Hand-over after the visit to the toy brand, for design

The customer sells toys online only and wants an interactive toy robot with a lit LED face, for children from four up. It drives, spins on the spot, plays sounds, and reacts to a touch on the head and to a clap. Their infrared remote (38 kHz) already exists. They plan 100,000 robots a year at about 20 euros in the shop, so aim for 6 euros ex works.

- Their carton leaves 145 mm of width, 100 mm of depth and 165 mm of height, with the head facing forward. Postage sets a limit of 350 g with cells.
- Supply: three AAA cells, 4.5 V, 3.6 W while driving.
- Speed: at least 0.15 m/s on fresh cells. It must cross the edge of a 2 mm play mat, forward and backward.
- The head turns at least 25° each way and the arms swing through at least 40°. Both stay where they are left.
- Children pull: 70 N on anything they can grip, 30 N of push on the face or any key, a twist of 0.34 N·m on an arm and 1 N·m on the head.
- It falls off tables. After a drop from 0.9 m onto a hard floor the cells must still be shut in.
- Cells come out only with a tool, and opening the compartment must leave no small part loose.
- Most returns of their last toy came from wheels held by hand and cells put in backward. Neither may do damage.
- Returned robots are repaired and sold again, so an ordinary screwdriver must open them without breakage.
- EN 71-1 and EN 62115 apply.

Processes and suppliers are open.

The designer's answer:

**What the brief turns into**

The drop sets the load on the battery door. Three cells weigh 34.5 g; stopped within 2 mm from 0.9 m they push with 0.0345 × 9.81 × 0.9 / 0.002 = 152 N. I use 150 N. For the drive I take a robot of 317 g: head 96, torso 55, arms 8, pods 124, cells 34. The nominal figure is 275 g, but the heavier one is safer for loads.

**Driving and spinning in a 145 mm carton**

1. *Two driven wheels, one in each side pod.* One motor with a trailing caster is cheaper, but can't spin the robot both ways. Real tracks add friction and parts.

2. *Motors lie fore and aft.* A 130-size motor with its shaft is 36.5 mm long. Laid across at the full 145 mm, each pod gets (145 − 64.4) / 2 = 40.3 mm beside the hips. Two 1.5 mm walls leave 37.3 mm, so 0.8 mm remains, less than one 1.1 mm gear-case wall. Turned lengthwise, the motor needs a crown gear, and the robot is 130 mm wide.

3. *Four stages, 52.7:1.* A 24-tooth crown gear and three 28-tooth wheels run on 10-tooth pinions, module 0.5. At 7,500 rpm the 28 mm wheel turns at 142 rpm, or 0.21 m/s. The motor's 0.55 mN·m becomes 0.55 × 52.7 × 2/3 = 19 mN·m at each wheel. To climb a 2 mm edge, a wheel carrying 1.15 N needs about 1.15 × 7.2 mm = 8.3 mN·m.

4. *Front rollers rise in slots.* The wheel stands 54 mm ahead of the rear roller and 22.9 mm behind the front one. With a fixed front roller on the mat, the wheel would hang 2 × 54 / 76.9 = 1.4 mm off the floor. Backing onto the mat tips the nose down by 2 × 22.9 / 54 = 0.8 mm. The front pin therefore rises 2.4 mm. A spring there would take load off the wheel. The fixed rear roller, 11 mm across, needs a push of 4.2 / 3.5 = 1.2 times its load to climb the edge. Going forward, the wheels are then up on the mat, and I put the centre of mass 16 mm behind their axle. The rear rollers carry 16 / (54 − 4.2) = 32% of the weight, so the tyres need a grip of 1.2 × 32 / 68 = 0.6. The wheel itself needs as much on the edge, 7.2 / 12 = 0.6. Only 27 mm behind the wheel, the rollers would carry 17 / (27 − 4.2) = 75%, and the tyres would need 3.6. That is why the pods have long tails, which make the robot 98 mm deep.

5. *Current limit against held wheels.* The driver holds each motor to 0.42 A, which heats a blocked one with 0.42² × 4.5 Ω = 0.8 W, and the controller switches it off after a second. A slip clutch in each pod would cost more parts.

**Keeping a large head upright**

6. *Cells low in the back.* Cells in the head would lift 34.5 g by 75 mm and the centre of mass by about 8 mm. I estimate that the robot pitches at 2.5 m/s². Starts are ramped over 0.2 s, about 1 m/s² on average, and the motors coast to a stop.

7. *Head and arms are posed by hand.* Three servos at about a euro each would take half of the 6 euros. Greased O-rings give friction instead. An arm's weight makes only 0.004 × 9.81 × 15 = 0.6 mN·m, against an estimated 20 from its ring. The neck's flange meets a rib at 30°, before the wires twist far. There, 1 N·m at 10.9 mm is 92 N on about 5.5 mm², or 17 MPa.

**Shells that open from behind**

8. *Head and torso part into front and back.* A left-right split would run through face and chest. This way nearly everything goes in from behind, and only the leads of cells and speaker cross a seam. Both have loops, so that the backs can lie open while plugged in.

9. *Pods hook into the hips.* Each has a hollow spigot that hooks behind the torso's wall, and two screws into the torso front. Motor wires run through it. A pod can be tested before it is fitted.

10. *Battery door.* Two tabs below and one M2 screw above share the 150 N: the tabs take 150 × 21.4 / 38.3 = 84 N. Each is 12 mm wide and 1.6 mm thick, and sees 42 × 2.2 / 5.1 = 18 MPa with the load at its tip. The screw takes 66 N, which bends the door's ear to 66 × 4.5 / 9.6 = 31 MPa. A nylon washer keeps the screw in the door.

11. *Reversed cells.* Contact dimples lie 0.5 mm behind plastic lips, where a cell's pip reaches them and its flat foot doesn't. A MOSFET guards the board as well.

12. *Chest button.* A 30 N push would swing the chest board back on its two low screws. Fingers on the torso's back support its upper end.

**Where plain ABS isn't enough**

13. *Ear flags in PC-ABS.* A 70 N pull would bend and twist a stem of 6.6 × 5.6 mm to about 50 MPa, above what common ABS stands and close to the limit of PC-ABS. The stem is therefore a fifth wider and thicker, 7.9 × 6.7 mm, for about 50 / 1.2³ = 29 MPa. That is for a pull at the flag's middle; at its tip the levers are longer, and the stress is still to be worked out. PC-ABS is also tougher when the robot falls on an ear. The other shells stay in cheaper ABS.

14. *Face.* A smoked PC visor covers a black mask that passes infrared, so the remote's receiver needs no window of its own. A step-up converter feeds lights, sound and receiver with 5 V from any supply above 2 V, so motor starts don't dim them.

**Making it, 100,000 a year**

- A 10,000 euro mould adds 10 cents a robot in the first year, so all plastic pieces are injection moulded. Ear discs, arms, gear cases, wheels and hub ornaments each use one shape for both sides.
- Shells: ABS, walls mostly 1.7 mm (pods and arms 1.5), drafted, with screw bosses cored to avoid sink marks. The head front needs a slide on each side for the raised bead at the temple.
- Gears, gear cases, rollers, shoulder pins: acetal, which runs on steel pins without bushes. Motor pinion: PA6.
- Wheels: ABS with TPE tyres, which six dogs drive and hold.
- Axles: cold-headed C10C steel with a collar, knurled and nickel plated.
- Contacts: stamped brass C260. Springs: coiled steel wire. Both are nickel plated.
- Boards: three, in FR4.
- Bought: cells, motors, speaker with foam pad, microphone, touch foil, switches, plugs and sockets, pins, O-rings, 42 tapping screws, door screw with insert and washer.

**Assembly and repair**

1. Build each gear case with its motor, press on the wheel, set it in its pod cover, add rollers and shell.
2. Fill the head front, add crown and ears, lay in the neck's wires, close the head, screw on the band.
3. Put O-ring and collar over the neck.
4. Fit light strip, button, boards and switch in the torso front, then pods, arms and head.
5. Plug in the main board's leads, close the back with four screws, add cells and door.

For repair, four screws open the torso; the lower two lie under the battery door and the cells. A pod's own screws face inward, so it must come off before it opens.

**Check against the brief**

- Carton: met, about 130 × 98 × 148 mm with the head forward, in 145 × 100 × 165.
- Mass: 275 g nominal and 317 g by my sum, against 350 g. That leaves 33 g on an estimate, so a full set of parts must be weighed.
- Supply and power: 4.5 V × 0.8 A = 3.6 W driving, all that is allowed, on an estimated current that has to be measured; peaks reach 1.2 A.
- Speed: met on fresh cells, 0.21 m/s for 0.15 asked. It falls to about 0.15 when they sag to 3.6 V.
- Mat edge: provided for, if the tyres grip with 0.6; to be tested both ways.
- Head and arms: met, 30° each way for 25°, and 47° for 40° with the head forward. Holding the pose, and the arms' swing with the head turned, are to be tested.
- Pulls, pushes, twists: to be tested.
- Drop: door sized for 150 N, the mean force over an assumed 2 mm; to be tested. If the peak proves too high, the door's ear must get thicker.
- Tool-only cells, nothing loose: provided for by the M2 screw and its washer, whose grip is to be tested.
- Held wheels, reversed cells: provided for; to be tested.
- Opening for repair: met for the screwed shells. The hub ornaments are glued.
- Remote, touch, clap, sounds and spinning: provided for; range, sensitivity, loudness and turning on a mat to be tested.
- EN 71-1 and EN 62115: to be tested.
- 6 euros: not costed. At 10 cents each, moulds for the 35 moulded shapes would take 3.50 euros in the first year, so family moulds and a full costing are needed before release. Hand-posed joints, shared moulds, ABS and plain bearings serve it.

Two weak spots stay open. Without encoders, moves are timed and drift as the cells empty; I must ask the customer whether that will do. The large head on a short wheelbase rules out hard starts and braking; the 2.5 m/s² must be measured.

design.py (build123d, millimetres) builds the pieces and their assembly, and ends with product, the parts list, where each made piece names the folder of its shop programs. Its other words: bodies: what moves as one, the first standing still; joins: how the copies of a body hold; joints: a tree, each at 0 in the pose drawn; holds_by: the pair that keeps a setting, or hand, or load; stops: copies that meet at the end of a range; couples: gears, screws, belts and cables; rolls: how it runs on the floor; springs: their two ends; cables: drawn only; order: each copy with the way it comes from, and how far; show: about six seconds of the product at work; along: threaded on before the wire is fixed; yearly: how many are made in a year; spec: the ratings, loads, sizes and flows of such a product; drives: what moves each axis. Part 1 of 3:

FILE: design.py
"""A remote-controlled toy robot with a lit face. It faces -y; +x is its left."""
import math
from functools import cache

from build123d import *


ADD, CUT, KEEP = Mode.ADD, Mode.SUBTRACT, Mode.INTERSECT
SIDES, FRONT, REAR = (1, -1), -1, 1
# Outlines are lists of corners: two coordinates and, where it is round, a radius.

# Mouldings
WALL, RIB, DRAFT, RIB_DRAFT, PLAY, LEAD_IN = 1.7, 1.2, 1.0, 0.6, 0.1, 0.3
CORED_WALL = 1.3  # left under the hole of a boss
LIP_INSET, LIP_HIGH = 0.9, 1.2  # tongue and rebate at the seams
SCREW_D, SCREW_SHORT, SCREW_LONG, SCREW_ARM = 2.3, 6, 8, 12  # tapping screws for plastics
PILOT_D, CLEAR_D, BOSS_D, WELL_D, TUBE_D, SCREW_FLOOR, SHORT_FLOOR = 1.9, 2.6, 4.6, 4.9, 7, 1.6, 1.4
PIN_D, PIN_RUN_D, PIN_SEAT_D, GEAR_BORE_D, KNURL_BORE_D = 2, 2.2, 2.05, 2.12, 1.97  # a knurl stands 0.08 over its shaft
BOARD_T, BOARD_CORNER = 1, 1.5

# Head, about its centre. Rows: y (in front: the share of the way from seam to face), half width, top, bottom, fullness (2 an ellipse, 6 nearly square)
HEAD_Z = 101.6
HEAD_SEAM = (0, 41.3, 32.4, -32.6, 3.8)
HEAD_FRONT = [HEAD_SEAM, (0.26, 41.1, 32, -32.4, 3.7), (0.52, 40.6, 31, -32.05, 3.55), (0.74, 39.7, 29.5, -31.4, 3.45), (0.89, 38.5, 28.1, -30.6, 3.4),
              (0.965, 37.2, 26.9, -29.5, 3.4), (0.996, 35.4, 25.4, -27.7, 3.4), (1, 32.6, 22.8, -25, 3.4), (1, 27, 18, -21.5, 3.2), (1, 19, 10, -18, 2.6), (1, 10, 2, -16, 2)]
HEAD_REAR = [HEAD_SEAM, (6, 41.1, 32.1, -32.2, 3.8), (12, 40.6, 31.4, -31, 3.8), (17.5, 39.5, 29.9, -28.8, 3.65),
             (22, 36.9, 26.9, -25.5, 3.3), (25.3, 32.1, 22.5, -21.4, 2.9), (27, 26.8, 18, -17.6, 2.6), (27.5, 22.4, 15.9, -15.9, 2.4)]
HEAD_BACK_Y = HEAD_REAR[-1][0]
FACE_R, FACE_Y, FACE_Z = 165, -29, -8  # the face is part of a sphere: radius and foremost point
WINDOW = (33.7, 24.5, -23.6, 3.5)  # half width, top, bottom, fullness
CHIN = [(7.2, -22.4, 0.8), (6.6, -30.4, 3.2)]  # x, z
CHIN_NOTCH = [(7.6, -22.3, 1), (15, -27)]
CHIN_Y, CHIN_HOLE_Z, CHIN_HOLE_D = -30, -26.2, 2
CHIN_POCKET = (3.1, 5.3, -28.1, -24, 0.6)  # cores the chin out on each side of the microphone: x from, to, z from, to
CHEEK, CHEEK_HIGH = (8.8, 14.4, -28.5, -24.3), 0.55  # the small plates beside the chin: x from, to, z from, to
CHEEK_POCKETS, CHEEK_POCKET_Z = [(9.5, 11.2), (11.8, 13.5)], (-27.6, -25.4)  # side by side in each: x from, to
TEMPLE, TEMPLE_HIGH, TEMPLE_BEAD = [(-3.4, 25.6, 2.2), (-3.8, 20.2, 3), (-20.8, 11.6, 1.2), (-19.6, 19.8, 6), (-11, 24.4, 10)], 0.55, 1.2  # a raised bead: y, z
HEAD_FLOOR, HEAD_RIB = (16, -30.2), (13.4, -25)  # a pad round the neck's root and a rib on each side of it: x, and the z of their tops
HEAD_SCREWS, HEAD_SCREW_Y = [(x * 25.5, z * 24.3) for x in SIDES for z in SIDES], -7
MIC_D, MIC_T, MIC_Y = 4, 1.5, -28.6  # behind the chin's hole
SPEAKER_D, SPEAKER_T, SPEAKER_Y, SPEAKER_SCREW_X = 27, 5, 24.6, 17.5
PAD_D, PAD_T, PAD_FITTED = 6, 1.5, 1  # foam between the speaker and its clamp
CLAMP_Y = SPEAKER_Y - SPEAKER_T - PAD_FITTED
GRILLE, GRILLE_D = [(0, 1), (4.4, 6), (8.8, 12)], 2  # radius and number of sound holes

# Face, from the outside in: depths under the face's sphere
VISOR_DEPTH, VISOR_TAB, VISOR_TAB_T = (-0.2, 1.2), (5, 9.5), 1.1
MASK_DEPTH, LENS_DEPTH = (1.25, 2.3), (2.33, 3.4)
EYE_COLUMNS, EYE_X, EYE_Z, EYE_PITCH, DOT_D = (1, 5, 3, 2, 5), 5, -2.7, (3.9, 4.2), 2.9  # dots in each column, from the nose out
LIGHT_BOX, LIGHT_BOX_Y, LIGHT_BOX_FLOOR, LIGHT_BOX_LUG = (-28, 28, -15, 19, 6), -8, 1.4, 2.4
LIGHT_BOX_SCREWS = [(s * 33.6, s * 17.6) for s in SIDES]
FACE_BOARD, FACE_BOARD_Z, FACE_BOARD_SCREW_X = (56, 30), 3, 24.4

# Neck: heights above the floor
NECK_D, NECK_Z, NECK_TURN = 30, 64.3, 30
SPIGOT_D, NECK_HOLE_D, NECK_BORE_D, NECK_FLOOR, NECK_FLANGE_Z = 15.2, 15.5, 10, 2.6, (56.1, 59.1)
NECK_FLANGE_D, NECK_STOP_T = {FRONT: 24, REAR: 19}, 2.2  # the ends of the flange's larger half meet two ribs of the torso face to face
RING_CORD, NECK_RING_D, NECK_RING_Z = 1.5, 22, 63  # an O-ring, squeezed between neck and collar, keeps the pose
LOOM_Y, LOOM_FORK = -2.4, (2.5, 69.5)  # the neck's wires lie in a fork of the head's front half: its slot and its z
COLLAR, COLLAR_HOLE_D, COLLAR_PEG_X, COLLAR_PEG_D = [(10.4, -22.4, 3), (16.6, -9, 8), (16.6, 8, 8), (10, 17.5, 3)], 24.6, 14, 2.2  # x, y

# Ears, about their axis
EAR_D, EAR_SEAT_X, EAR_SHOULDER_X, EAR_RIM_X, EAR_RIM_D, EAR_DISH_D = 33, 39, 44.6, 47, 28.2, 24.4
EAR_FLANGE_D, EAR_FLANGE_X, EAR_POST_X, EAR_POST_T, EAR_SCREW_RS = 35.8, (36.2, 37.4), 42.6, 1.5, (0, 7)  # the second screw lies under the fin's root
EAR_RIBS = [(14.6, 0, 1.9), *((10.6, s * 12, 2.2) for s in SIDES)]  # in each half of the head, they hook behind the flange: y and z of the tip, depth of the hook
CAP_D, CAP_X, CAP_WALL, FIN_X, FIN_WALL, FIN_BEVEL, FIN_LEAN = 22, 52.7, 2.1, (45.1, 51.8), 2.1, 0.7, 24
FIN = [(0.2, 6), (0.2, 20.2, 1.5), (11.2, 34, 1.5), (28, 34, 1.5), (29.4, 30.4, 1.5), (21.2, 21.6, 1.5), (13, 21.6, 1), (8.1, 16, 2), (9.4, 3)]  # y, z
FIN_PANEL = [(14.4, 31, 0.8), (24.2, 31, 0.8), (19.2, 23.8, 0.8), (9.4, 23.8, 0.8)]
FIN_HOLLOW = [(7.2, 24.6, 0.8), (12.4, 31.8, 0.8), (26.4, 31.8, 0.5), (26.8, 30.8, 0.5), (20.2, 23.8, 0.8), (9.4, 23.8, 0.8)]
FIN_ROOT = [(-0.8, 0.4), (-0.7, 10), (7.6, 7), (0.8, -0.4)]
CAP_SLOT_R, CAP_SLOT_ANGLES, CAP_BADGE_D = 9, (36, 32), 14.6

# Crown: its side outline (y, z), how far each side of it is bevelled, and the arch of its lower edge
CROWN = [(9, 14), (8.4, 31.6, 1), (4.4, 36.9, 5), (-12.5, 36.9, 30), (-25.6, 30.2, 4.5), (-27.3, 25.4, 6), (-27.1, 14)]
CROWN_BEVEL = [0, 2.2, 4.3, 4.1, 3.2, 2.7, 0]
CROWN_TOP_HALF, CROWN_HALF, CROWN_DOME, CROWN_WALL, BROW_Z, BROW_R = 16.6, 20.4, 0.7, 1.3, 22.4, 3.2
CROWN_FOOT_X, CROWN_FOOT_Y, CROWN_FOOT_Z = 22.4, (-10, 5), 27.3
CROWN_ARCH = [(-35, 5), (-35, 21), (-23, 21), (-12, CROWN_FOOT_Z, 8), (15, CROWN_FOOT_Z), (15, 5)]
FOIL = (24, 7, 0.1)  # touch pad

# Headband: a hood behind the head, with a raised middle. Rows as for the head
BAND = [(10, 45.7, 43.3, -43.3, 3.9), (17, 45.6, 43.15, -43.15, 3.9), (24, 45.45, 42.9, -42.9, 3.9), (30.5, 45.2, 42.3, -42.3, 3.9),
        (36, 44.2, 40.9, -40.9, 3.8), (39.8, 41.8, 38.4, -38.4, 3.5), (42.5, 37.9, 34.9, -34.9, 3.05)]
BAND_MIDDLE = [(18, 25.2, 46.5, 22, 3), (24, 25, 46.2, 22.2, 3), (30.5, 24.7, 45.5, 22.6, 3), (36, 24.2, 43.9, 23.2, 3), (40, 23, 40.8, 24, 3), (42.2, 21, 37.1, 25, 3)]
BAND_WALL, BAND_OPENING = 2.6, (34.2, 31.6, -31.6, 2.9)
BAND_FRONT_EDGE = [(21.6, 55), (21.6, 9, 7), (11, 4.6)]  # y, z
BAND_LOWER_EDGE = [(11, -10.6), (27.5, -9.6, 14), (46, 22), (46, 55)]
BAND_SCREW, BAND_BOSS_D, BAND_TAB_Y, BAND_TAB_T, BAND_ROOT_X = (33, -3.5), 5.2, 26, 3, 41.4
BAND_TUBE, BAND_WEB = (34.5, 18), 1.8  # a second screw on each side, in a webbed tube, keeps the band from hinging on its tabs

# Torso. Rows: y (in front: the share of the way from seam to chest), and half the outline (x, z) from the top of the middle to its bottom
TORSO_SEAM = (0, [(0, 68.2), (11, 68.2), (22, 67.8), (26.3, 63.2), (27.1, 53), (26.7, 44), (25.2, 32), (22, 18), (13.6, 7.8), (0, 5.4)])
TORSO_FRONT = [
    TORSO_SEAM,
    (0.3, [(0, 67.6), (11, 67.5), (21.7, 67.1), (26, 62.6), (26.9, 52.8), (26.4, 44), (24.7, 32), (21.5, 18.1), (13.4, 8.1), (0, 5.8)]),
    (0.58, [(0, 65.9), (10.6, 65.8), (21, 65.5), (25.4, 61.2), (26.7, 52.4), (25.9, 44.2), (23.6, 32.3), (20.1, 18.6), (12.5, 9), (0, 6.8)]),
    (0.8, [(0, 63.8), (10, 63.6), (19.8, 63), (24.4, 59), (26.2, 51.8), (25, 44.5), (21.5, 33), (17.5, 20), (10.6, 11.2), (0, 8.9)]),
    (0.93, [(0, 62), (9.2, 61.7), (18, 60.4), (22.8, 57), (25.1, 51.2), (23.4, 45), (18.9, 33.8), (14.6, 22), (8.6, 14.8), (0, 12.8)]),
    (0.986, [(0, 59.8), (8.2, 59.4), (15.5, 57.9), (20.2, 55), (22.6, 50.6), (20.8, 45.5), (16.1, 34.8), (11.9, 24.5), (6.8, 19), (0, 17.5)]),
    (1, [(0, 57.4), (6.6, 57), (12.5, 55.6), (16.4, 53.2), (18.4, 50), (16.8, 45.8), (12.8, 36.5), (9.2, 28.5), (5, 24.5), (0, 23.4)]),
    (1, [(0, 55.4), (4.2, 55.2), (8, 54.2), (10.4, 52.4), (11.6, 50), (10.6, 47), (8.2, 41), (5.8, 36), (3.2, 33.6), (0, 33)]),
    (1, [(0, 53.6), (1.8, 53.5), (3.4, 53), (4.4, 52), (4.8, 50.4), (4.5, 48.6), (3.6, 46.4), (2.6, 44.8), (1.4, 43.9), (0, 43.6)])]
TORSO_REAR = [
    TORSO_SEAM,
    (6.5, [(0, 67.7), (11, 67.7), (21.8, 67.2), (26.1, 62.7), (26.9, 52.8), (26.5, 44), (25, 32), (21.8, 18.2), (13.5, 8.4), (0, 6.1)]),
    (13, [(0, 66.6), (10.8, 66.5), (21.2, 65.9), (25.5, 61.6), (26.5, 52.4), (26.1, 44), (24.6, 32), (21.4, 18.8), (13.2, 9.8), (0, 7.9)]),
    (19, [(0, 64.6), (10.4, 64.5), (20.2, 63.7), (24.4, 59.8), (25.6, 51.6), (25.3, 44), (23.8, 32.3), (20.6, 20), (12.8, 12.2), (0, 10.6)]),
    (24.6, [(0, 61.2), (9.6, 61.1), (18.2, 60.2), (22.3, 56.8), (23.7, 50.4), (23.6, 44), (22.2, 33), (19.2, 22), (12, 15.4), (0, 14)])]
BACK_Y = 24
CHEST_R, CHEST_TALL_R, CHEST_Y, CHEST_Z = 60, 115, -29.5, 36.5  # the chest bows by these radii across and in height, from its foremost point
SHIELD, SHIELD_HIGH = [(23.2, 63.6), (23.6, 51.6, 1.5), (19.6, 49.8, 1), (12.2, 27.8, 3.5), (0, 26.9, 25)], 0.55  # x, z
BELLY, BUCKLE, BUCKLE_HIGH = [(5.6, 25.9, 0.6), (4.8, 4)], [(5.2, 25.5, 0.7), (3.7, 21.8, 0.7)], 1.2
CHEST_LINES = [[(9.9, 55), (16, 58.6), (20.6, 64.6)], [(13, 55.6), (19, 57.8), (22, 63)]]  # arcs through three points
HIP_HALF, HIP_ROOT_X, HIP_WALL = 32.2, 17, 1.9
HIP_END = [(5, 6.35), (-15, 6.9, 7), (-22.8, 13.6, 3), (-20.4, 34, 9), (-6, 45.4, 8), (5, 45.75)]  # y, z
HIP_ROOT = [(5, 6.35), (-4.5, 6.61, 7), (-20.2, 17.5, 3), (-19, 34, 9), (-6, 45.4, 8), (5, 45.75)]
HIP_REAR = [(-3, 6.4), (BACK_Y + 0.5, 6.75, 1.5), (BACK_Y + 0.5, 45.4, 1.5), (-3, 45.85)]
HIP_PORT, HIP_SPIGOT_T, HIP_HOOK, HIP_HOOK_Y = (-11, 13, 11.4, 36, 3), 1.8, 1.8, (-3.5, 9.8)  # where a pod's spigot goes in and hooks behind the wall
HIP_SCREW_X, HIP_SCREW_ZS, HIP_LUG = 25.6, (18.4, 29), 3.6  # through the spigot's lug, which reaches this far past them
HIP_SCREWS = [(s * HIP_SCREW_X, z) for s in SIDES for z in HIP_SCREW_ZS]
DECK_Z, DECK_HALF, DECK_WALL = 62, 17.6, 2.6
TORSO_SCREWS, TORSO_SCREW_Y = [(s * x, z) for x, z in ((17.5, 53.7), (12.5, 15.2)) for s in SIDES], -9
BUTTON, BUTTON_HIGH, BUTTON_BEZEL, BUTTON_Z = [(0, 58.5, 22), (9.7, 57.2, 3.6), (6, 42.3, 6.8)], 1.6, 1.1, 51  # x, z
BUTTON_SEAT = WALL - 0.15  # where its flange stops, under the chest's face
BUTTON_TRAVEL, BUTTON_FREE = 0.25, 0.4  # the switch's stroke, and the play that keeps a tall switch from being held down
STRIP_INNER = [(18.3, 49.8, 0.4), (15.8, 48.4, 0.4), (11.6, 38.8, 0.4), (12.2, 37.7, 0.3), (9.5, 31.1, 2), (0, 30.4, 25)]
STRIP_OUTER = [(0, 28.1, 25), (11.3, 28.9, 3)]
STRIP_LEGS = [(10.4, 39.4), (-10.4, 39.4), (0, 32)]
CHEST_BOARD, CHEST_BOARD_AT = (29, 25), (-19.5, 42.6)  # its front's y and its middle's z
CHEST_BOARD_SCREWS, CHEST_BOARD_POSTS = [(s * 5, 37) for s in SIDES], [(s * 12.9, 52.6) for s in SIDES]
KEY = (6, 3.5, 5)  # tactile switch 6 x 6 x 5: side, body, height
MAIN_BOARD, MAIN_BOARD_AT, MAIN_BOARD_SCREW_X = (42, 32), (-11.5, 34.4), 17.8  # in the front half, with its sockets toward the open back
MAIN_BOARD_SCREWS = [(s * MAIN_BOARD_SCREW_X, MAIN_BOARD_AT[1]) for s in SIDES]
SWITCH, SWITCH_Z, SWITCH_LEVER, SWITCH_TRAVEL, SWITCH_PINS = (12.7, 6.6, 6.4), 8.2, 3, 2.2, (4.7, 4)  # slide switch SS-12D10 in the underside; pins' pitch and length

# Cell bay for three AAA cells (IEC LR03, 10.5 x 44.5)
CELL_D, CELL_LONG, CELL_Y, CELL_PITCH, BAY_Z, BAY_FRONT_Y = 10.3, 44.3, 16.9, 10.8, 27, 10.1
CELL_ZS = [BAY_Z + k * CELL_PITCH for k in (-1, 0, 1)]
SPRING_D, SPRING_WIRE, SPRING_FITTED, SPRING_FREE = 5.5, 0.45, 3.5, 7
DIMPLE_D, DIMPLE_HIGH, CONTACT_LIP = 2.2, 0.6, 1.1  # a dimple lies 0.5 behind the lips: the shortest pip (0.8) reaches it, the foot of a reversed cell doesn't
CONTACT_X, CONTACT_T, CONTACT_WIDE, CONTACT_Y, CONTACT_TAG = (CELL_LONG + SPRING_FITTED + DIMPLE_HIGH) / 2, 0.5, 9, (12, 22.2), (3, 4.6)
CONTACT_HOLE = (-3.1, 0.9)  # in the solder tag: place and diameter
DOOR, DOOR_T, DOOR_Y, DOOR_SCREW_Z, DOOR_EAR = (25.2, 16.9), 2.4, BACK_Y - 1.6, 48.4, (5, 3.7)  # half width and height, of door and ear; DOOR_Y is its inner face
DOOR_TABS, DOOR_TAB_T, DOOR_CATCH = (7, 19), 1.6, 2  # two tabs, x from and to, which reach this far behind the bay's lip
CELL_FORK = 3.6  # stands on the bay's floor and takes the pull of the cells' lead
INSERT_D, INSERT_LONG, RETAINER_D, RETAINER_T = 3, 3, 4.5, 0.4
INSERT_Y = DOOR_Y - RETAINER_T - PLAY

# Wiring: JST plugs and sockets, each with its kind and its place (x, y) on the board. The main board's y points down
CELL_VOLTS, LOGIC_VOLTS = 4.5, 5
PH, XH = (2, 4.5, 6, 8), (2.5, 5.75, 7, 9.8)  # pitch, width, height of the socket and of the mated pair
PLUG_KINDS = {"Supply": (XH, 2), "Two way": (PH, 2), "Three way": (PH, 3), "Seven way": (PH, 7)}
MAIN_SOCKETS = {"cells": ("Supply", 6, 11), "switch": ("Supply", 14.5, -10.5), "left motor": ("Two way", 16, 11), "right motor": ("Two way", -16, 11),
                "chest": ("Three way", -14, -10.5), "neck": ("Seven way", 0, -10.5)}
FACE_SOCKETS = {"speaker": ("Two way", 5, 10), "touch": ("Two way", -5, 10), "microphone": ("Two way", -14, -8.5), "neck": ("Seven way", 0, -8.5)}
CHEST_PADS = [(k * 3.6, 43.5) for k in (-1, 0, 1)]  # x, z
SPEAKER_TAG, POWER_WIRE, SIGNAL_WIRE, WIRE_BEND = (2.5, -9.5, 3.2), 1, 0.8, 3.4  # bend radius in diameters
SPEAKER_LOOP = 18  # the speaker's lead loops this far to each side in the head

# Arms, about the shoulder's axis in the seam between their halves
SHOULDER_X, SHOULDER_Z, ARM_DROOP, ARM_RANGE = 36.3, 61, 7, (-13.8, 33.4)  # the arm swings from the pod to the head
BALL_Y, BALL_R, ARM_FLAT, ARM_WALL, ARM_RING_Y, ARM_PEG_Y = 1.6, 10.4, 8.7, 1.5, -21.8, -18
FOREARM = [(9.4, -2.9), (8.7, -11.4), (6.4, -22), (4, -29.4), (0, -33)]  # radius, y
SHOULDER_WALL_X, SHOULDER_BOSS_D, SHOULDER_HOLE_D = (24.2, 27.4), 13.4, 7.45
SHOULDER_PIN_D, SHOULDER_FLANGE_D, SHOULDER_FLANGE_X, SHOULDER_STUB, SHOULDER_KEY = 5, 9.6, (22.7, 24.1), 1.2, 1

# Pods, about the foot of the seam between shell and cover. Side outline: y, z
POD_X, POD_COVER, POD_SIDE, POD_GAP, POD_WALL = 46, 13.7, 9.4, 3, 1.5
POD_LIP, POD_LIP_HIGH = 0.8, 0.8  # tongue and rebate
POD = [(-41.4, POD_GAP, 3), (-47.4, 13.5, 22), (-45.8, 37, 20), (-19.5, 48.2, 55), (11, 48.2, 60), (35, 44, 4.2), (35.4, 20, 4.2), (50.6, 13.5, 3), (48.8, POD_GAP, 2)]
POD_FACE_R, POD_FACE_X, POD_FACE_Y, POD_TAIL = 900, 13.4, -20, (45, 10)  # its outer face bows in plan, and from a crease at the tail's y falls away by an angle
POD_PANEL, POD_PANEL_DEEP = [(9, 40, 1), (-7.6, 41, 1), (0, 26.5, 1), (12, 26, 1)], 0.4  # sunk in that face
POD_PADS, POD_PAD_HIGH = [(9.3, 30.4, 33.2), (8.8, 16.3, 28.1)], 0.5  # on the cover's nose: length from the seam, z from, to
POD_SCREWS = [(-20, 40.8), (-41.3, 20.8), (30, 12.6)]
HUB, HUB_RING, HUB_RING_X, HUB_CAP_D, HUB_CAP_X, HUB_LOW_Z = (-20.2, 19.6), (12.8, 15.2), 15.4, 18.6, 19, 5.8
HUB_ARCS, HUB_PLATE_X = [(35, 145), (154, 206), (215, 325), (334, 386)], (12.6, 13.8)
ROLLER_D, ROLLER_WIDE, ROLLER_HUB_D, ROLLER_YS, ROLLER_PIN = 11, 4, 4, (-34.9, 42), 18  # the rear ones sit far back, so that the tyres carry enough to push them over a mat's edge
ROLLER_LIFTS = (2.4, 0)  # the front pin rises in its slots, so that the wheel keeps its load over a 2 mm mat's edge, forward or backward
WIRE_FENCE = (3.2, 4.3, 3, 29)  # keeps the motor's wires off the tyre: y from, to, z from, to

# Drive: a 130 motor, a crown gear and three spur stages, 52.7 to 1
WHEEL_D, TYRE_T, TYRE_X, TYRE_STRETCH, TREADS = 28, 2, (5.2, 10), 0.1, 30
DOGS, DOG_LONG, DOG_WIDE, DOG_HIGH = 6, 6, 1.6, 0.6  # round the rim's middle, in pockets of the tyre: they drive it and keep it from walking off
WHEEL_HUB_GAP, WHEEL_FLOOR = 0.3, 1  # from the gear case; the floor of its bore stops on the axle's end
AXLE = (-12, WHEEL_D / 2)
MODULE, PINION_TEETH, WHEEL_TEETH, CROWN_TEETH, SHIFT, BACKLASH = 0.5, 10, 28, 24, 0.3, 0.08
GEAR_FACE, PINION_FACE, GEAR_HUB_D, GEAR_HUB_HALF, GEAR_FLOAT = 2, 2.7, 3.8, 5.5, 0.2
MESH_CLOSER = 0.08  # load parts two gears by the play on their pins
STAGE, STAGE_ANGLES = MODULE * (PINION_TEETH + WHEEL_TEETH) / 2 - MESH_CLOSER, (168, 104, 18)  # from the axle to the crown gear
OUTPUT_X, STEP_XS, CROWN_GEAR_X = 3.3, (0.8, -1.7), (-4.5, -3.3, -2.2, 0.6)  # gears' faces from the case's seam; crown gear: back, roots, tips, pinion's end
CROWN_TOOTH = [(5.8, 1.05, 0.3), (6.8, 1.45, 0.2)]  # radius, width at root and tip
CASE_X, CASE_HALF, CASE_WALL, GEAR_PIN, AXLE_LONG = -3.85, 8.1, 1.1, 14, 20.6
AXLE_X = TYRE_X[1] - WHEEL_FLOOR - AXLE_LONG  # its inboard end
AXLE_CHAMFER, AXLE_KNURLS = 0.2, [(3, 12), (16.6, 20.1)]  # from that end, under the output gear and the wheel
AXLE_COLLAR_D, AXLE_COLLAR_T = 3.2, 0.8  # the output gear is pressed up to it
AXLE_COLLAR_AT = CASE_X + GEAR_HUB_HALF - AXLE_COLLAR_T - AXLE_X
CASE = [(-2.9, 4.9, 8), (-29.9, 4.9, 13), (-33.8, 33.4, 8.5), (-15, 37.4, 8), (-4, 37.4, 1), (-1.9, 39.7, 1.5), (26.4, 39.7, 1.7), (26.4, 16.6, 1.7), (-2.9, 16.6, 0.5)]
CASE_SCREWS, CASE_PEGS, CASE_POSTS = [(12, 42.2), (-34.4, 17.2)], [(-13.5, 34.2), (-25.2, 10.8)], [(-4.5, 33), (22, 37.6), (22, 18.7)]
CASE_PEG_D, CASE_PEG_LONG = 2.4, 2.4
MOTOR, MOTOR_NOSE, MOTOR_TAIL, MOTOR_SHAFT, MOTOR_Y = (20, 15, 25), (6, 1.6), (10, 2), 9.5, 0  # 130 size
MOTOR_PINION, PINION_BORE = 5, 4  # its length, and the depth of its bore, whose floor stops on the shaft's end
RATIO = CROWN_TEETH / PINION_TEETH * (WHEEL_TEETH / PINION_TEETH) ** 3


def tan(degrees):
    return math.tan(math.radians(degrees))


def polar(r, degrees, centre=(0, 0)):
    return centre[0] + r * math.cos(math.radians(degrees)), centre[1] + r * math.sin(math.radians(degrees))


def spot(axis, u, v, w):
    """The point w along an axis; u and v are the two other coordinates in the order x, y, z."""
    return Vector({"x": (w, u, v), "y": (u, w, v), "z": (u, v, w)}[axis])


def rect(u0, u1, v0, v1, r=0):
    return [(u0, v0, r), (u1, v0, r), (u1, v1, r), (u0, v1, r)]


def flipped(corners, side=-1):
    return [(side * c[0], *c[1:]) for c in corners]


def both(half):
    """A symmetric outline from its +x half."""
    return half + [c for c in flipped(half[::-1]) if c[0]]


def outline(axis, corners, w, grow=0):
    """A closed outline of lines and corner arcs at w along the axis, set outward by grow (one value, or one for each side)."""
    count, points = len(corners), [Vector(c[0], c[1]) for c in corners]
    grows = grow if isinstance(grow, list) else [grow] * count
    hand = math.copysign(1, sum(points[k - 1].cross(points[k]).Z for k in range(count)))
    ways = [(points[(k + 1) % count] - points[k]).normalized() for k in range(count)]
    outs = [Vector(d.Y, -d.X) * hand for d in ways]
    arcs = []
    for k, corner in enumerate(corners):
        a, b, turn = outs[k - 1], outs[k], ways[k - 1].cross(ways[k]).Z
        p = points[k] + Vector(grows[k - 1] * b.Y - grows[k] * a.Y, grows[k] * a.X - grows[k - 1] * b.X) / turn
        if len(corner) > 2 and corner[2]:
            r = max(corner[2] + math.copysign(1, turn * hand) * (grows[k - 1] + grows[k]) / 2, 0.15)
            half = ways[k - 1].get_angle(ways[k]) / 2
            middle = p + (ways[k] - ways[k - 1]).normalized() * r * (math.hypot(1, tan(half)) - 1)
            arcs.append([p - ways[k - 1] * r * tan(half), middle, p + ways[k] * r * tan(half)])
        else:
            arcs.append([p])
    arcs, edges = [[spot(axis, p.X, p.Y, w) for p in arc] for arc in arcs], []
    for arc, following in zip(arcs, arcs[1:] + arcs[:1]):
        edges += [Edge.make_three_point_arc(*arc)] if len(arc) > 1 else []
        edges.append(Edge.make_line(arc[-1], following[0]))
    return Wire(edges)


def stack(axis, corners, *levels):
    """A solid through one outline at several levels (w, grow): drafted walls, bevels and steps."""
    return Solid.make_loft([outline(axis, corners, w, grow) for w, grow in levels], ruled=True)


def prism(axis, corners, w0, w1, draft=0, grow=0):
    """An outline drawn from w0 to w1, widening by the draft as it goes."""
    if not draft:
        return Solid.extrude(Face(outline(axis, corners, w0, grow)), spot(axis, 0, 0, w1 - w0))
    return stack(axis, corners, (w0, grow), (w1, grow + abs(w1 - w0) * tan(draft)))


def rod(axis, at, d, w0, w1, draft=0):
    """A boss, pin or hole of diameter d at w0, widening by the draft toward w1."""
    base, high = Plane(spot(axis, *at, w0), z_dir=spot(axis, 0, 0, w1 - w0)), abs(w1 - w0)
    return Solid.make_cone(d / 2, d / 2 + high * tan(draft), high, base) if draft else Solid.make_cylinder(d / 2, high, base)


def turned(axis, at, corners):
    """A solid of revolution from an outline of (radius, w, corner radius)."""
    face = Face(outline("z", corners, 0))
    base = Plane(spot(axis, *at, 0), x_dir=spot(axis, 0.6, 0.8, 0), z_dir=spot(axis, 0, 0, 1))
    return base * Solid.revolve(face.rotate(Axis.X, 90), 360, Axis.Z)


def bore(axis, at, d, mouth, floor, draft=0):
    """A hole with a lead-in at its mouth."""
    way, r = math.copysign(LEAD_IN, floor - mouth), d / 2
    return turned(axis, at, [(0, mouth - way), (r + LEAD_IN, mouth - way), (r + LEAD_IN, mouth), (r, mouth + way), (r - abs(floor - mouth) * tan(draft), floor), (0, floor)])


def pilot(axis, at, mouth, floor):
    """The cored hole for a tapping screw."""
    return bore(axis, at, PILOT_D, mouth, floor, RIB_DRAFT)


def peg(axis, at, d, root, tip):
    """A peg with a lead-in at its tip."""
    way = math.copysign(LEAD_IN, tip - root)
    return turned(axis, at, [(0, root), (d / 2, root), (d / 2, tip - way), (d / 2 - LEAD_IN, tip), (0, tip)])


def boss(axis, at, top, foot, d=BOSS_D):
    return rod(axis, at, d, top, foot, RIB_DRAFT)


def screw_well(axis, at, joint, out):
    """The room for a screw's head, from out down to the floor that lies on the joint, and the hole through that floor."""
    way = math.copysign(1, out - joint)
    seat = joint + way * SCREW_FLOOR
    return turned(axis, at, [(0, joint - way / 2), (CLEAR_D / 2, joint - way / 2), (CLEAR_D / 2, seat), (WELL_D / 2, seat), (WELL_D / 2 + abs(out - seat) * tan(RIB_DRAFT), out), (0, out)])


def slab(axis, w0, w1):
    return prism(axis, rect(-150, 150, -150, 150), w0, w1)


def oval(half, top, bottom, full, count=14):
    """Half of a full oval (x, z), from its top to its bottom."""
    ways = [polar(1, 90 - 180 * k / count) for k in range(count + 1)]
    unit = [(u / (s := (abs(u) ** full + abs(v) ** full) ** (1 / full)), v / s) for u, v in ways]
    return [(round(half * u, 6), (top + bottom) / 2 + (top - bottom) / 2 * v) for u, v in unit]


def ring_curve(points):
    """A smooth closed curve. Its tangent at the first point is given, so that symmetric points give a symmetric curve."""
    way = ((points[1] - points[-1]) * 8 - (points[2] - points[-2])) / 12
    return Wire([Edge.make_spline(points + points[:1], tangents=[way, way], parameters=list(range(len(points) + 1)), scale=False)])


def row_points(row):
    return both(row[1] if len(row) == 2 else oval(*row[1:]))


def evenly(rings, step=1.8):
    """Rings at even steps, on curves that pass through the given ones and never overshoot them: a loft through uneven sections bulges."""
    gaps = [sum((q - p).length for p, q in zip(a, b)) / len(a) for a, b in zip(rings, rings[1:])]
    flat = [[value for p in ring for value in p] for ring in rings]
    rates = [[(v - u) / h for u, v in zip(a, b)] for a, b, h in zip(flat, flat[1:], gaps)]
    slopes = [rates[0], *([2 * p * q / (p + q) if p * q > 0 else 0 for p, q in zip(a, b)] for a, b in zip(rates, rates[1:])), rates[-1]]
    out, count = [], round(sum(gaps) / step)
    for i in range(count + 1):
        s, k = i * sum(gaps) / count, 0
        while k < len(gaps) - 1 and s > gaps[k]:
            s, k = s - gaps[k], k + 1
        t, h = s / gaps[k], gaps[k]
        values = [(1 + 2 * t) * (1 - t) ** 2 * a + t * (1 - t) ** 2 * h * p + t * t * (3 - 2 * t) * b + t * t * (t - 1) * h * q
                  for a, b, p, q in zip(flat[k], flat[k + 1], slopes[k], slopes[k + 1])]
        out.append([Vector(values[j:j + 3]) for j in range(0, len(values), 3)])
    return out


def skin(rows, inset=0, past=0, closed=False, front=None):
    """A smooth body along y through symmetric rows, set inward by inset. It runs on past its first row, and a closed end keeps a wall.
    With front, a function that gives a face's y at x and z, each row lies its share of the way to that face."""
    grid = evenly([[Vector(x, row[0] * front(x, z) if front else row[0], z) for x, z in row_points(row)] for row in rows])
    way, last, rings = math.copysign(1, grid[-1][0].Y - grid[0][0].Y), len(grid) - 1, []
    for i, ring in enumerate(grid):
        across = [b - a for a, b in zip(grid[max(i - 1, 0)], grid[min(i + 1, last)])]
        points = [p - (ring[(k + 1) % len(ring)] - ring[k - 1]).cross(across[k]).normalized() * inset * way for k, p in enumerate(ring)]
        if i == 0:
            rings += [[q + d * ((ring[0].Y - way * past - q.Y) / d.Y) for q, d in zip(points, across)]] + [points] * bool(past)
        elif i == last:
            end = ring[0].Y - way * inset if closed else sum(q.Y for q in points) / len(points)
            rings.append([Vector(q.X, end, q.Z) for q in points])
        else:
            rings.append(points)
    return Solid.make_loft([ring_curve(ring[len(ring) // 2:] + ring[:len(ring) // 2]) for ring in rings])


def seam_prism(row, inset, y0, y1):
    """A row's outline, set inward and drawn along y."""
    ring = [Vector(x, y0, z) for x, z in row_points(row)]
    points = [p - (ring[(k + 1) % len(ring)] - ring[k - 1]).cross(Vector(0, 1, 0)).normalized() * inset for k, p in enumerate(ring)]
    return Solid.extrude(Face(ring_curve(points)), (0, y1 - y0, 0))


def window(half, top, bottom, full, y0, y1):
    return Solid.extrude(Face(ring_curve([Vector(x, y0, z) for x, z in both(oval(half, top, bottom, full))])), (0, y1 - y0, 0))


def gear_face(teeth, shift, z):
    """Involute teeth of 20 degrees about the z axis, one of them along +x."""
    pitch = MODULE * teeth / 2
    base, root, tip = pitch * math.cos(math.radians(20)), pitch + MODULE * (shift - 1.25), pitch + MODULE * (shift + 0.95)

    def involute(r):
        angle = math.acos(min(base / r, 1))
        return math.tan(angle) - angle

    def flank(r, middle, side):
        half = (MODULE * (math.pi / 2 + 2 * shift * tan(20)) - BACKLASH) / (2 * pitch) + involute(pitch) - involute(r)
        return Vector(*polar(r, middle + side * math.degrees(half)), z)

    start, edges = max(base, root), []
    for middle in [360 * k / teeth for k in range(teeth)]:
        for side in SIDES:
            edges.append(Edge.make_three_point_arc(*[flank(r, middle, side) for r in (start, (start + tip) / 2, tip)]))
            edges += [Edge.make_line(flank(root, middle, side), flank(start, middle, side))] if start > root else []
        edges += [Edge.make_line(flank(tip, middle, -1), flank(tip, middle, 1)), Edge.make_line(flank(root, middle, 1), flank(root, middle + 360 / teeth, -1))]
    return Face(Wire(edges))


# ---- The outer forms, from which shells and covers are cut

@cache
def face_ball(depth=0):
    return Solid.make_sphere(FACE_R - depth, Plane((0, FACE_Y + FACE_R, FACE_Z), x_dir=(0, 1, 0)))


def face_y(x, z):
    return FACE_Y + FACE_R - math.sqrt(FACE_R ** 2 - x ** 2 - (z - FACE_Z) ** 2)


@cache
def head_form(side, inset=0, past=0):
    """The head before or behind its seam."""
    return skin(HEAD_REAR, inset, past, closed=True) if side == REAR else skin(HEAD_FRONT, inset, past, front=face_y)


def neck_form(side):
    """The neck, its seat on the torso's deck, round which the O-ring lies, and the flange."""
    foot, seat, low, high = (z - HEAD_Z for z in (NECK_Z, DECK_Z, *NECK_FLANGE_Z))
    flange = NECK_FLANGE_D[side] / 2
    return turned("z", (0, 0), [(0, -28), (NECK_D / 2 + 0.2, -28), (NECK_D / 2, foot + 0.35, 0.5), (NECK_RING_D / 2, foot + 0.2), (NECK_RING_D / 2, seat + 0.1, 0.3), (SPIGOT_D / 2, seat),
                                (SPIGOT_D / 2, high), (flange, high - 0.2), (flange, low + 0.35, 0.3), (NECK_BORE_D / 2 - 1, low), (0, low)])


def neck_room(wall=WALL):
    thick, r = NECK_FLOOR * wall / WALL, NECK_BORE_D / 2
    return turned("z", (0, 0), [(0, -27), (NECK_D / 2 - thick + 0.8, -27), (NECK_D / 2 - thick, NECK_Z - HEAD_Z + thick, 0.6), (r, DECK_Z - HEAD_Z + thick, 0.6), (r, -47), (0, -47)])


def ear_seat(side):
    """The ear's hole and the conical seat round it."""
    r, inner, mouth = EAR_D / 2 + 0.15, side * (EAR_FLANGE_X[0] - PLAY), side * (EAR_SEAT_X + 3.2)
    return turned("x", (0, 0), [(0, inner), (r, inner), (r, side * EAR_SEAT_X), (r + 6, mouth), (0, mouth)])


def brow(y0, y1, grow=0, draft=0):
    """The crown as seen from the front, drawn along y."""
    return prism("y", both([(CROWN_HALF, 45), (CROWN_HALF, BROW_Z, BROW_R)]), y0, y1, draft, grow)


def pane(inset):
    """The face's window, between brow and chin, drawn along y."""
    half, top, bottom, full = WINDOW
    with BuildPart() as form:
        add(window(half - inset, top - inset, bottom + inset, full, -35, -19.5))
        add(brow(-36, -19, inset), mode=CUT)
        add(prism("y", both(CHIN_NOTCH), -36, -19, grow=inset), mode=CUT)
    return form.part


def crown_form(wall=0):
    def side_outline(x, bevel, dome=0):
        return outline("x", CROWN, x, [dome * (b > 2.5) - bevel * b - wall for b in CROWN_BEVEL])
    top = CROWN_TOP_HALF - wall * 0.4
    with BuildPart() as form:
        add(Solid.make_loft([side_outline(-top, 0), side_outline(0, 0, 0 if wall else CROWN_DOME), side_outline(top, 0)], ruled=bool(wall)))
        for side in SIDES:
            flank = side_outline(side * (CROWN_HALF - wall), 1 - wall * 0.16).rotate(Axis((side * (CROWN_HALF - wall), 0, BROW_Z + BROW_R), (0, -side, 0)), DRAFT)
            add(Solid.make_loft([side_outline(side * top, 0), flank], ruled=True))
    return form.part


@cache
def band_form(inset=0):
    with BuildPart() as form:
        add(skin(BAND, inset, inset, closed=True))
        add(skin(BAND_MIDDLE, inset, inset, closed=True))
    return form.part


def chest_y(x, z, depth=0):
    reach = CHEST_R - CHEST_TALL_R + math.sqrt((CHEST_TALL_R - depth) ** 2 - (z - CHEST_Z) ** 2)
    return CHEST_Y + CHEST_R - math.sqrt(reach ** 2 - x ** 2)


@cache
def chest_form(depth=0):
    arc = Edge.make_three_point_arc(*[(0, chest_y(0, z, depth), z) for z in (10, CHEST_Z, 70)])
    upright = Axis((0, CHEST_Y + CHEST_R, 0), (0, 0, 1))
    corners = [arc @ 1, upright.position + (0, 0, 70), upright.position + (0, 0, 10), arc @ 0]
    section = Face(Wire([arc, *(Edge.make_line(a, b) for a, b in zip(corners, corners[1:]))]))
    return Solid.revolve(section.rotate(upright, 180), 360, upright)


@cache
def trunk_form(side, inset=0, past=0):
    return skin(TORSO_REAR, inset, past) if side == REAR else skin(TORSO_FRONT, inset, past, front=chest_y)


def hip_form(side, inset=0, past=0):
    """The hips: a cross beam that flares toward the pods, with a bevel at each end."""
    half, bevel = HIP_HALF - inset, 1.2 - inset / 3
    levels = [(HIP_ROOT, HIP_ROOT_X, 0)] if side == FRONT else []
    levels += [(HIP_END if side == FRONT else HIP_REAR, x, less) for x, less in ((half - bevel - 0.4, 0), (half + 0.2, bevel + 0.2))]
    with BuildPart() as form:
        add(Solid.make_loft([outline("x", corners, s * x, -inset - less) for s in (-1, 1) for corners, x, less in levels[::s]], ruled=True))
        add(prism("y", rect(-half, half, -20, 80), -side * past, side * 30, -RIB_DRAFT), mode=KEEP)
    return form.part


def deck_form(side, inset=0):
    """The hollow between the shoulders in which the collar lies."""
    low = DECK_Z - DECK_WALL * inset / WALL + 3 * tan(RIB_DRAFT)
    return prism("y", both([(DECK_HALF + inset + 3.5, 75), (DECK_HALF + inset, low, 1.2 + inset)]), -side * 3, side * 32, RIB_DRAFT)


@cache
def torso_form(side, inset=0, past=0):
    with BuildPart() as form:
        add(trunk_form(side, inset, past))
        add(hip_form(side, inset * HIP_WALL / WALL, past))
        if side == REAR:
            add(slab("y", BACK_Y - inset, 40), mode=CUT)
        add(deck_form(side, inset), mode=CUT)
    return form.part


def pod_face(depth=0):
    return rod("z", (POD_FACE_X - POD_FACE_R, POD_FACE_Y), 2 * (POD_FACE_R - depth), -5, 60)


@cache
def pod_form(side, inset=0, past=0):
    """The left pod outside (1) or inside (-1) its seam."""
    def level(x, bevel, under=0):
        return side * x, [-b - inset - x * tan(DRAFT) for b in [bevel] * 5 + [bevel / 2] * 3 + [under]]
    with BuildPart() as form:
        if side < 0:
            add(stack("x", POD, level(-past, 0), level(POD_COVER - 2.4 - inset / 3, 0), level(POD_COVER - inset, 2 - inset / 2, max(1.2 - inset, 0))))
        else:
            add(stack("x", POD, level(-past, 0), level(POD_SIDE - inset / 2.5, 0), level(POD_SIDE + 4.3 - inset / 2.5, 3.4, 0.5)))
            add(pod_face(inset), mode=KEEP)
            y, angle = POD_TAIL
            crease = (POD_FACE_X - inset - (y - POD_FACE_Y) ** 2 / (2 * POD_FACE_R), y)
            add(prism("z", [polar(-5, 90 + angle, crease), (20, y), polar(20, 90 + angle, crease)], -5, 60), mode=CUT)
    return form.part


def hub_arcs(x0, x1, grow=0):
    """The four arcs of the hub's ring."""
    inner, outer, arcs = HUB_RING[0] - grow, HUB_RING[1] + grow, []
    for start, end in HUB_ARCS:
        angles = (start - 4 * grow, (start + end) / 2, end + 4 * grow)
        a, b = (Edge.make_three_point_arc(*[spot("x", *polar(r, angle, HUB), x0) for angle in angles]) for r in (inner, outer))
        arc = Face(Wire([a, b, Edge.make_line(a @ 0, b @ 0), Edge.make_line(a @ 1, b @ 1)]))
        arcs.append(Solid.extrude(arc, (x1 - x0, 0, 0)) & slab("z", HUB_LOW_Z - grow, 60))
    return arcs


def arm_form(inset=0):
    """The arm, pointing to -y: a ball, a tapering forearm, and ring grooves between them and near the tip."""
    with BuildPart() as form:
        with BuildSketch():
            with BuildLine():
                ball = CenterArc((0, BALL_Y), BALL_R - inset, 90, -110)
                points = [(r - inset, y + inset * k / 12) for k, (r, y) in enumerate(FOREARM[:-1])] + [(0, FOREARM[-1][1] + inset)]
                fore = Spline(*points, tangents=[(0, -1), (-1, 0)], tangent_scalars=[1, 1.4])
                Line(ball @ 1, fore @ 0)
                Line(fore @ 1, ball @ 0)
            make_face()
            if not inset:
                with Locations((FOREARM[2][0] + 0.1, ARM_RING_Y)):
                    Circle(0.45, mode=CUT)
                with Locations((FOREARM[0][0] + 0.35, FOREARM[0][1] + 0.25)):
                    Circle(0.85, mode=CUT)
        revolve(axis=Axis.Y)
    return form.part.rotate(Axis.Y, 90)


def eye_dots():
    return [(side * (EYE_X + column * EYE_PITCH[0]), EYE_Z + row * EYE_PITCH[1]) for side in SIDES for column, dots in enumerate(EYE_COLUMNS) for row in range(dots)]


def strip_outline():
    return STRIP_INNER + flipped(STRIP_INNER[-2::-1]) + flipped(STRIP_OUTER[:0:-1]) + STRIP_OUTER


def gear_pins():
    """(y, z) of the two stepped gears and the crown gear, from the axle on."""
    places = [AXLE]
    for angle in STAGE_ANGLES:
        places.append(polar(STAGE, angle, places[-1]))
    return places[1:]


MOTOR_Z = gear_pins()[-1][1]


# ---- Head

def head_blank(side):
    """A solid half of the head with its neck, and its tongue or rebate."""
    with BuildPart() as blank:
        add(head_form(side))
        add(neck_form(side) & slab("y", 0, side * 20))
        add(seam_prism(HEAD_SEAM, LIP_INSET - PLAY * (side == REAR), -0.5, LIP_HIGH), mode=ADD if side == FRONT else CUT)
    return blank.part


def crown_ledge(side, reach, y):
    """The rib under one of the crown's feet, from the screws' joint to y."""
    return prism("y", flipped(rect(CROWN_HALF + 0.5, reach, CROWN_FOOT_Z - 1.35, CROWN_FOOT_Z - 0.15), side), HEAD_SCREW_Y, y, RIB_DRAFT)

def ear_rib(side, hand, y, z, hook):
    """A rib that hooks behind an ear's flange, with a lead-in at its tip. The middle one lies in the flange's notch and keeps the ear from turning."""
    back = EAR_FLANGE_X[0] - PLAY
    lead_in = [(back - 2 * LEAD_IN, y - LEAD_IN), (back + LEAD_IN, y - LEAD_IN), (back + LEAD_IN, y + 2 * LEAD_IN)]
    with BuildPart() as rib:
        add(prism("y", flipped(rect(back - hook, 40, z - RIB / 2, z + RIB / 2), hand), side * y, side * 30, RIB_DRAFT))
        add(prism("z", [(hand * u, side * v) for u, v in lead_in], z - RIB, z + RIB), mode=CUT)
        if z:
            add(rod("x", (0, 0), EAR_FLANGE_D + 4 * PLAY, hand * back, hand * 41), mode=CUT)
    return rib.part


def head_room(side):
    """The hollow of a half of the head, with flats and hooks for the ears' flanges, ledges for the crown and ribs beside the neck."""
    flat, (pad, floor), (rib, top), screw = EAR_FLANGE_X[1] + 0.3, HEAD_FLOOR, HEAD_RIB, HEAD_SCREWS[0][0]
    with BuildPart() as room:
        add(head_form(side, WALL, 2))
        add(prism("y", rect(-flat, flat, -50, 50), -side * 3, side * 35, -RIB_DRAFT), mode=KEEP)
        add(prism("y", both([(pad, floor), (pad + 4, floor - 2), (pad + 4, -40)]), -side * 3, side * 35, RIB_DRAFT), mode=CUT)
        add(neck_room())
        for s in SIDES:
            add([ear_rib(side, s, *sizes) for sizes in EAR_RIBS], mode=CUT)
            add(crown_ledge(s, 33, side * 30), mode=CUT)
            add(prism("y", flipped(rect(screw - RIB / 2, screw + (RIB if side == FRONT else TUBE_D - RIB) / 2, -34, -25), s), HEAD_SCREW_Y, side * 30, RIB_DRAFT), mode=CUT)
            add(prism("y", flipped(rect(rib, rib + 1, -34, top), s), 0, side * 30, 0.5), mode=CUT)
    return room.part


def make_head_front():
    bosses = [(at, HEAD_SCREW_Y) for at in HEAD_SCREWS] + [(at, LIGHT_BOX_Y - LIGHT_BOX_LUG) for at in LIGHT_BOX_SCREWS]
    slot, z = LOOM_FORK[0], LOOM_FORK[1] - HEAD_Z
    with BuildPart() as room:
        add(head_room(FRONT))
        add([boss("y", at, y, -28) for at, y in bosses], mode=CUT)
        add(prism("y", rect(-slot / 2 - 1.6, slot / 2 + 1.6, z, z + RIB), -PLAY, -14, RIB_DRAFT), mode=CUT)
        add(prism("z", both([(slot / 2, LOOM_Y - slot / 2, 1), (slot / 2, -0.8), (slot / 2 + 0.6, 0.2)]), z - 1, z + RIB + 1))
    with BuildPart() as reliefs:
        add([prism("y", flipped(rect(*CHEEK, 0.4), s), -32, -24.5) for s in SIDES])
        add(face_ball(-CHEEK_HIGH), mode=KEEP)
        add([prism("y", flipped(rect(*xs, *CHEEK_POCKET_Z, 0.2), s), -32, -24) - face_ball(-0.1) for s in SIDES for xs in CHEEK_POCKETS], mode=CUT)
    with BuildPart() as shell:
        add(head_blank(FRONT))
        for s in SIDES:
            bead = prism("x", TEMPLE, s * 30, s * 45, -2, 0.3) - prism("x", TEMPLE, s * 29, s * 46, 2, -TEMPLE_BEAD - 0.3)
            add(bead & head_form(FRONT, -TEMPLE_HIGH))
        add(reliefs.part)
        add(stack("y", both(CHIN), (CHIN_Y, -0.6), (CHIN_Y + 0.6, -0.15), (-21, 0.3)))
        add(room.part, mode=CUT)
        add(pane(0), mode=CUT)
        add(brow(-32, 3, PLAY, 0.5) - (slab("z", 0, 25) & slab("y", -21, 5)), mode=CUT)
        add([ear_seat(s) for s in SIDES], mode=CUT)
        add([pilot("y", at, y, -28) & head_form(FRONT, CORED_WALL, 2) for at, y in bosses], mode=CUT)
        add(bore("y", (0, CHIN_HOLE_Z), CHIN_HOLE_D, CHIN_Y, -26), mode=CUT)
        add(rod("y", (0, CHIN_HOLE_Z), MIC_D + PLAY, MIC_Y, -21), mode=CUT)
        add([prism("y", flipped(rect(*CHIN_POCKET), s), CHIN_Y + WALL, -24, DRAFT) for s in SIDES], mode=CUT)
    return shell.part


def crown_notch():
    return brow(CROWN[0][0] - 0.3, -1, 0.3, 0.5) & slab("z", CROWN_FOOT_Z - 0.05, 50)


def band_screws():
    """Each screw's place, and the thickness of the band under its head."""
    return [((s * x, z), t) for (x, z), t in ((BAND_SCREW, BAND_TAB_T), (BAND_TUBE, SCREW_FLOOR)) for s in SIDES]


def make_head_rear():
    pilots = [(at, BAND_TAB_Y + t - SCREW_LONG - 0.6) for at, t in band_screws()]
    with BuildPart() as room:
        add(head_room(REAR))
        add([boss("y", (s * SPEAKER_SCREW_X, 0), CLAMP_Y, 28) for s in SIDES], mode=CUT)
        add([boss("y", at, floor - RIB, 28) for at, floor in pilots], mode=CUT)
        r = SPEAKER_D / 2 + PLAY
        add(turned("y", (0, 0), [(r - 1.2, 27), (r - 1.2, SPEAKER_Y), (r, SPEAKER_Y), (r + 0.05, SPEAKER_Y - 2), (r + 1.15, SPEAKER_Y - 2), (r + 1.25, 27)]), mode=CUT)
    with BuildPart() as tubes:
        add([boss("y", at, HEAD_SCREW_Y, 28, TUBE_D) for at in HEAD_SCREWS])
        add(slab("y", 1, 30) - head_form(REAR, WALL / 2, 2), mode=CUT)
    with BuildPart() as shell:
        add(head_blank(REAR))
        add([boss("y", at, BAND_TAB_Y, 10, BAND_BOSS_D) for at, _ in pilots])
        add(room.part, mode=CUT)
        add([tubes.part, *[crown_ledge(s, HEAD_SCREWS[0][0], 3) for s in SIDES]])
        add(crown_notch(), mode=CUT)
        add([ear_seat(s) for s in SIDES], mode=CUT)
        add([screw_well("y", at, HEAD_SCREW_Y, 30) for at in HEAD_SCREWS], mode=CUT)
        add([pilot("y", (s * SPEAKER_SCREW_X, 0), CLAMP_Y, HEAD_BACK_Y - CORED_WALL) for s in SIDES], mode=CUT)
        add([pilot("y", at, BAND_TAB_Y, floor) for at, floor in pilots], mode=CUT)
        add([rod("y", polar(r, 360 * k / count), GRILLE_D, 25, 30) for r, count in GRILLE for k in range(count)], mode=CUT)
    return shell.part


def visor_tabs(grow=0):
    """The strips at the sides of the window in which the visor's four tabs lie, drawn along y."""
    half, top, bottom, full = WINDOW
    reach = VISOR_TAB_T + PLAY + grow
    with BuildPart() as strips:
        add([prism("y", rect(-half - 2, half + 2, s * VISOR_TAB[0], s * VISOR_TAB[1]), -30, -20, grow=grow) for s in SIDES])
        add(window(half + 1.3, top + 1.3, bottom - 1.3, full, -31, -19), mode=KEEP)
        add(window(half - reach, top - reach, bottom + reach, full, -31, -19), mode=CUT)
    return strips.part


def make_visor():
    with BuildPart() as tabs:
        add(visor_tabs())
        add(face_ball(WALL + 0.03) + (pane(PLAY) & face_ball(0.5)), mode=KEEP)
        add(face_ball(WALL + 1.2), mode=CUT)
    with BuildPart() as visor:
        add(pane(PLAY))
        add(face_ball(VISOR_DEPTH[0]), mode=KEEP)
        add(face_ball(VISOR_DEPTH[1]), mode=CUT)
        add(tabs.part)
    return visor.part


def make_eye_mask():
    with BuildPart() as mask:
        add(pane(PLAY))
        add(visor_tabs(PLAY), mode=CUT)
        add(face_ball(MASK_DEPTH[0]), mode=KEEP)
        add(face_ball(MASK_DEPTH[1]), mode=CUT)
        add([rod("y", at, DOT_D, -30, -20) for at in eye_dots()], mode=CUT)
    return mask.part


def make_eye_lens():
    with BuildPart() as lens:
        add(prism("y", rect(*LIGHT_BOX), -30, -18))
        add(face_ball(LENS_DEPTH[0]), mode=KEEP)
        add([rod("y", at, DOT_D - 2 * PLAY, -30, -20) for at in eye_dots()])
        add(face_ball(MASK_DEPTH[0] + 0.05), mode=KEEP)
        add(face_ball(LENS_DEPTH[1]), mode=CUT)
    return lens.part


def make_light_box():
    floor, (x0, x1, z0, z1, _) = LIGHT_BOX_Y - LIGHT_BOX_FLOOR, LIGHT_BOX
    screws = [(s * FACE_BOARD_SCREW_X, FACE_BOARD_Z) for s in SIDES]
    with BuildPart() as box:
        add(prism("y", rect(*LIGHT_BOX), LIGHT_BOX_Y, -27, -RIB_DRAFT))
        add(face_ball(LENS_DEPTH[1] + 0.02), mode=KEEP)
        add(prism("y", rect(*LIGHT_BOX), floor, -28, RIB_DRAFT, -1.35), mode=CUT)
        for x, z in LIGHT_BOX_SCREWS:
            s = math.copysign(1, x)
            add(prism("y", [(x + s * 2.3, z + s * 2.3, 2.2), (x - s * 11, z + s * 1.2), (x - s * 6, z - s * 8), (x + s * 2.3, z - s * 2.3, 2.2)], LIGHT_BOX_Y, LIGHT_BOX_Y - LIGHT_BOX_LUG))
        add([boss("y", at, floor - 5, floor) for at in screws])
        add(prism("y", rect(x0 + 7, x1 - 7, z0 + 5, z1 - 3, 2), LIGHT_BOX_Y + 1, floor - 2), mode=CUT)
        add([rod("y", at, CLEAR_D, LIGHT_BOX_Y + 1, floor - 2) for at in LIGHT_BOX_SCREWS], mode=CUT)
        add([pilot("y", at, LIGHT_BOX_Y, floor - 6) for at in screws], mode=CUT)
    return box.part


def make_speaker_clamp():
    with BuildPart() as clamp:
        with BuildSketch():
            SlotCenterToCenter(2 * SPEAKER_SCREW_X, 6.5)
            with GridLocations(2 * SPEAKER_SCREW_X, 0, 2, 1):
                Circle(CLEAR_D / 2, mode=CUT)
        extrude(amount=SHORT_FLOOR, taper=DRAFT)
    return clamp.part


def make_crown():
    with BuildPart() as feet:
        add([prism("z", flipped(rect(CROWN_HALF - 1, CROWN_FOOT_X, *CROWN_FOOT_Y), s), CROWN_FOOT_Z, 31) for s in SIDES])
        add(skin(HEAD_REAR[2:0:-1] + [(share * face_y(CROWN_HALF, 30), *sizes) for share, *sizes in HEAD_FRONT[:4]], WALL + PLAY), mode=KEEP)
    with BuildPart() as crown:
        add(crown_form())
        add(crown_form(CROWN_WALL), mode=CUT)
        add(prism("x", CROWN_ARCH, -25, 25), mode=CUT)
        add(brow(-35, 15, -0.02), mode=KEEP)
        add(feet.part)
    return crown.part


def make_ear_disc():
    """About x, with the gap for the fin upward."""
    r, (x0, x1), floor = EAR_D / 2, EAR_FLANGE_X, FIN_X[0]
    with BuildPart() as disc:
        add(turned("x", (0, 0), [
            (r - 1.6, x0), (EAR_FLANGE_D / 2, x0), (EAR_FLANGE_D / 2, x1), (r, x1), (r - 0.15, EAR_SHOULDER_X, 1), (EAR_RIM_D / 2, EAR_RIM_X, 0.6), (EAR_DISH_D / 2 + 0.4, EAR_RIM_X, 0.5), (EAR_DISH_D / 2, floor),
            (0, floor), (0, floor - 2.1), (r - 1.8, floor - 1.8, 1)]))
        add(prism("x", [polar(reach, 90 + s * 25) for reach, s in ((8, 1), (22, 1), (22, -1), (8, -1))], floor, 50), mode=CUT)
        add(prism("x", rect(-3.8, 3.8, -3.8, EAR_SCREW_RS[1] + 3.8, 3.7), EAR_POST_X - EAR_POST_T, floor - 1, DRAFT))
        add([rod("x", (0, z), BOSS_D + 2 * PLAY, EAR_POST_X, floor + 1, 3) for z in EAR_SCREW_RS], mode=CUT)
        add([rod("x", (0, z), CLEAR_D, x0, floor) for z in EAR_SCREW_RS], mode=CUT)
        for angle in (FIN_LEAN, -FIN_LEAN, 180 + FIN_LEAN, 180 - FIN_LEAN):  # notches for the head's ribs, on either side of it
            add(prism("x", rect(r + 0.05, r + 3, -0.8, 0.8), x0 - 1, x1 + 1).rotate(Axis.X, angle), mode=CUT)
    return disc.part


def ear_screws():
    return [polar(r, 90 - FIN_LEAN) for r in EAR_SCREW_RS]
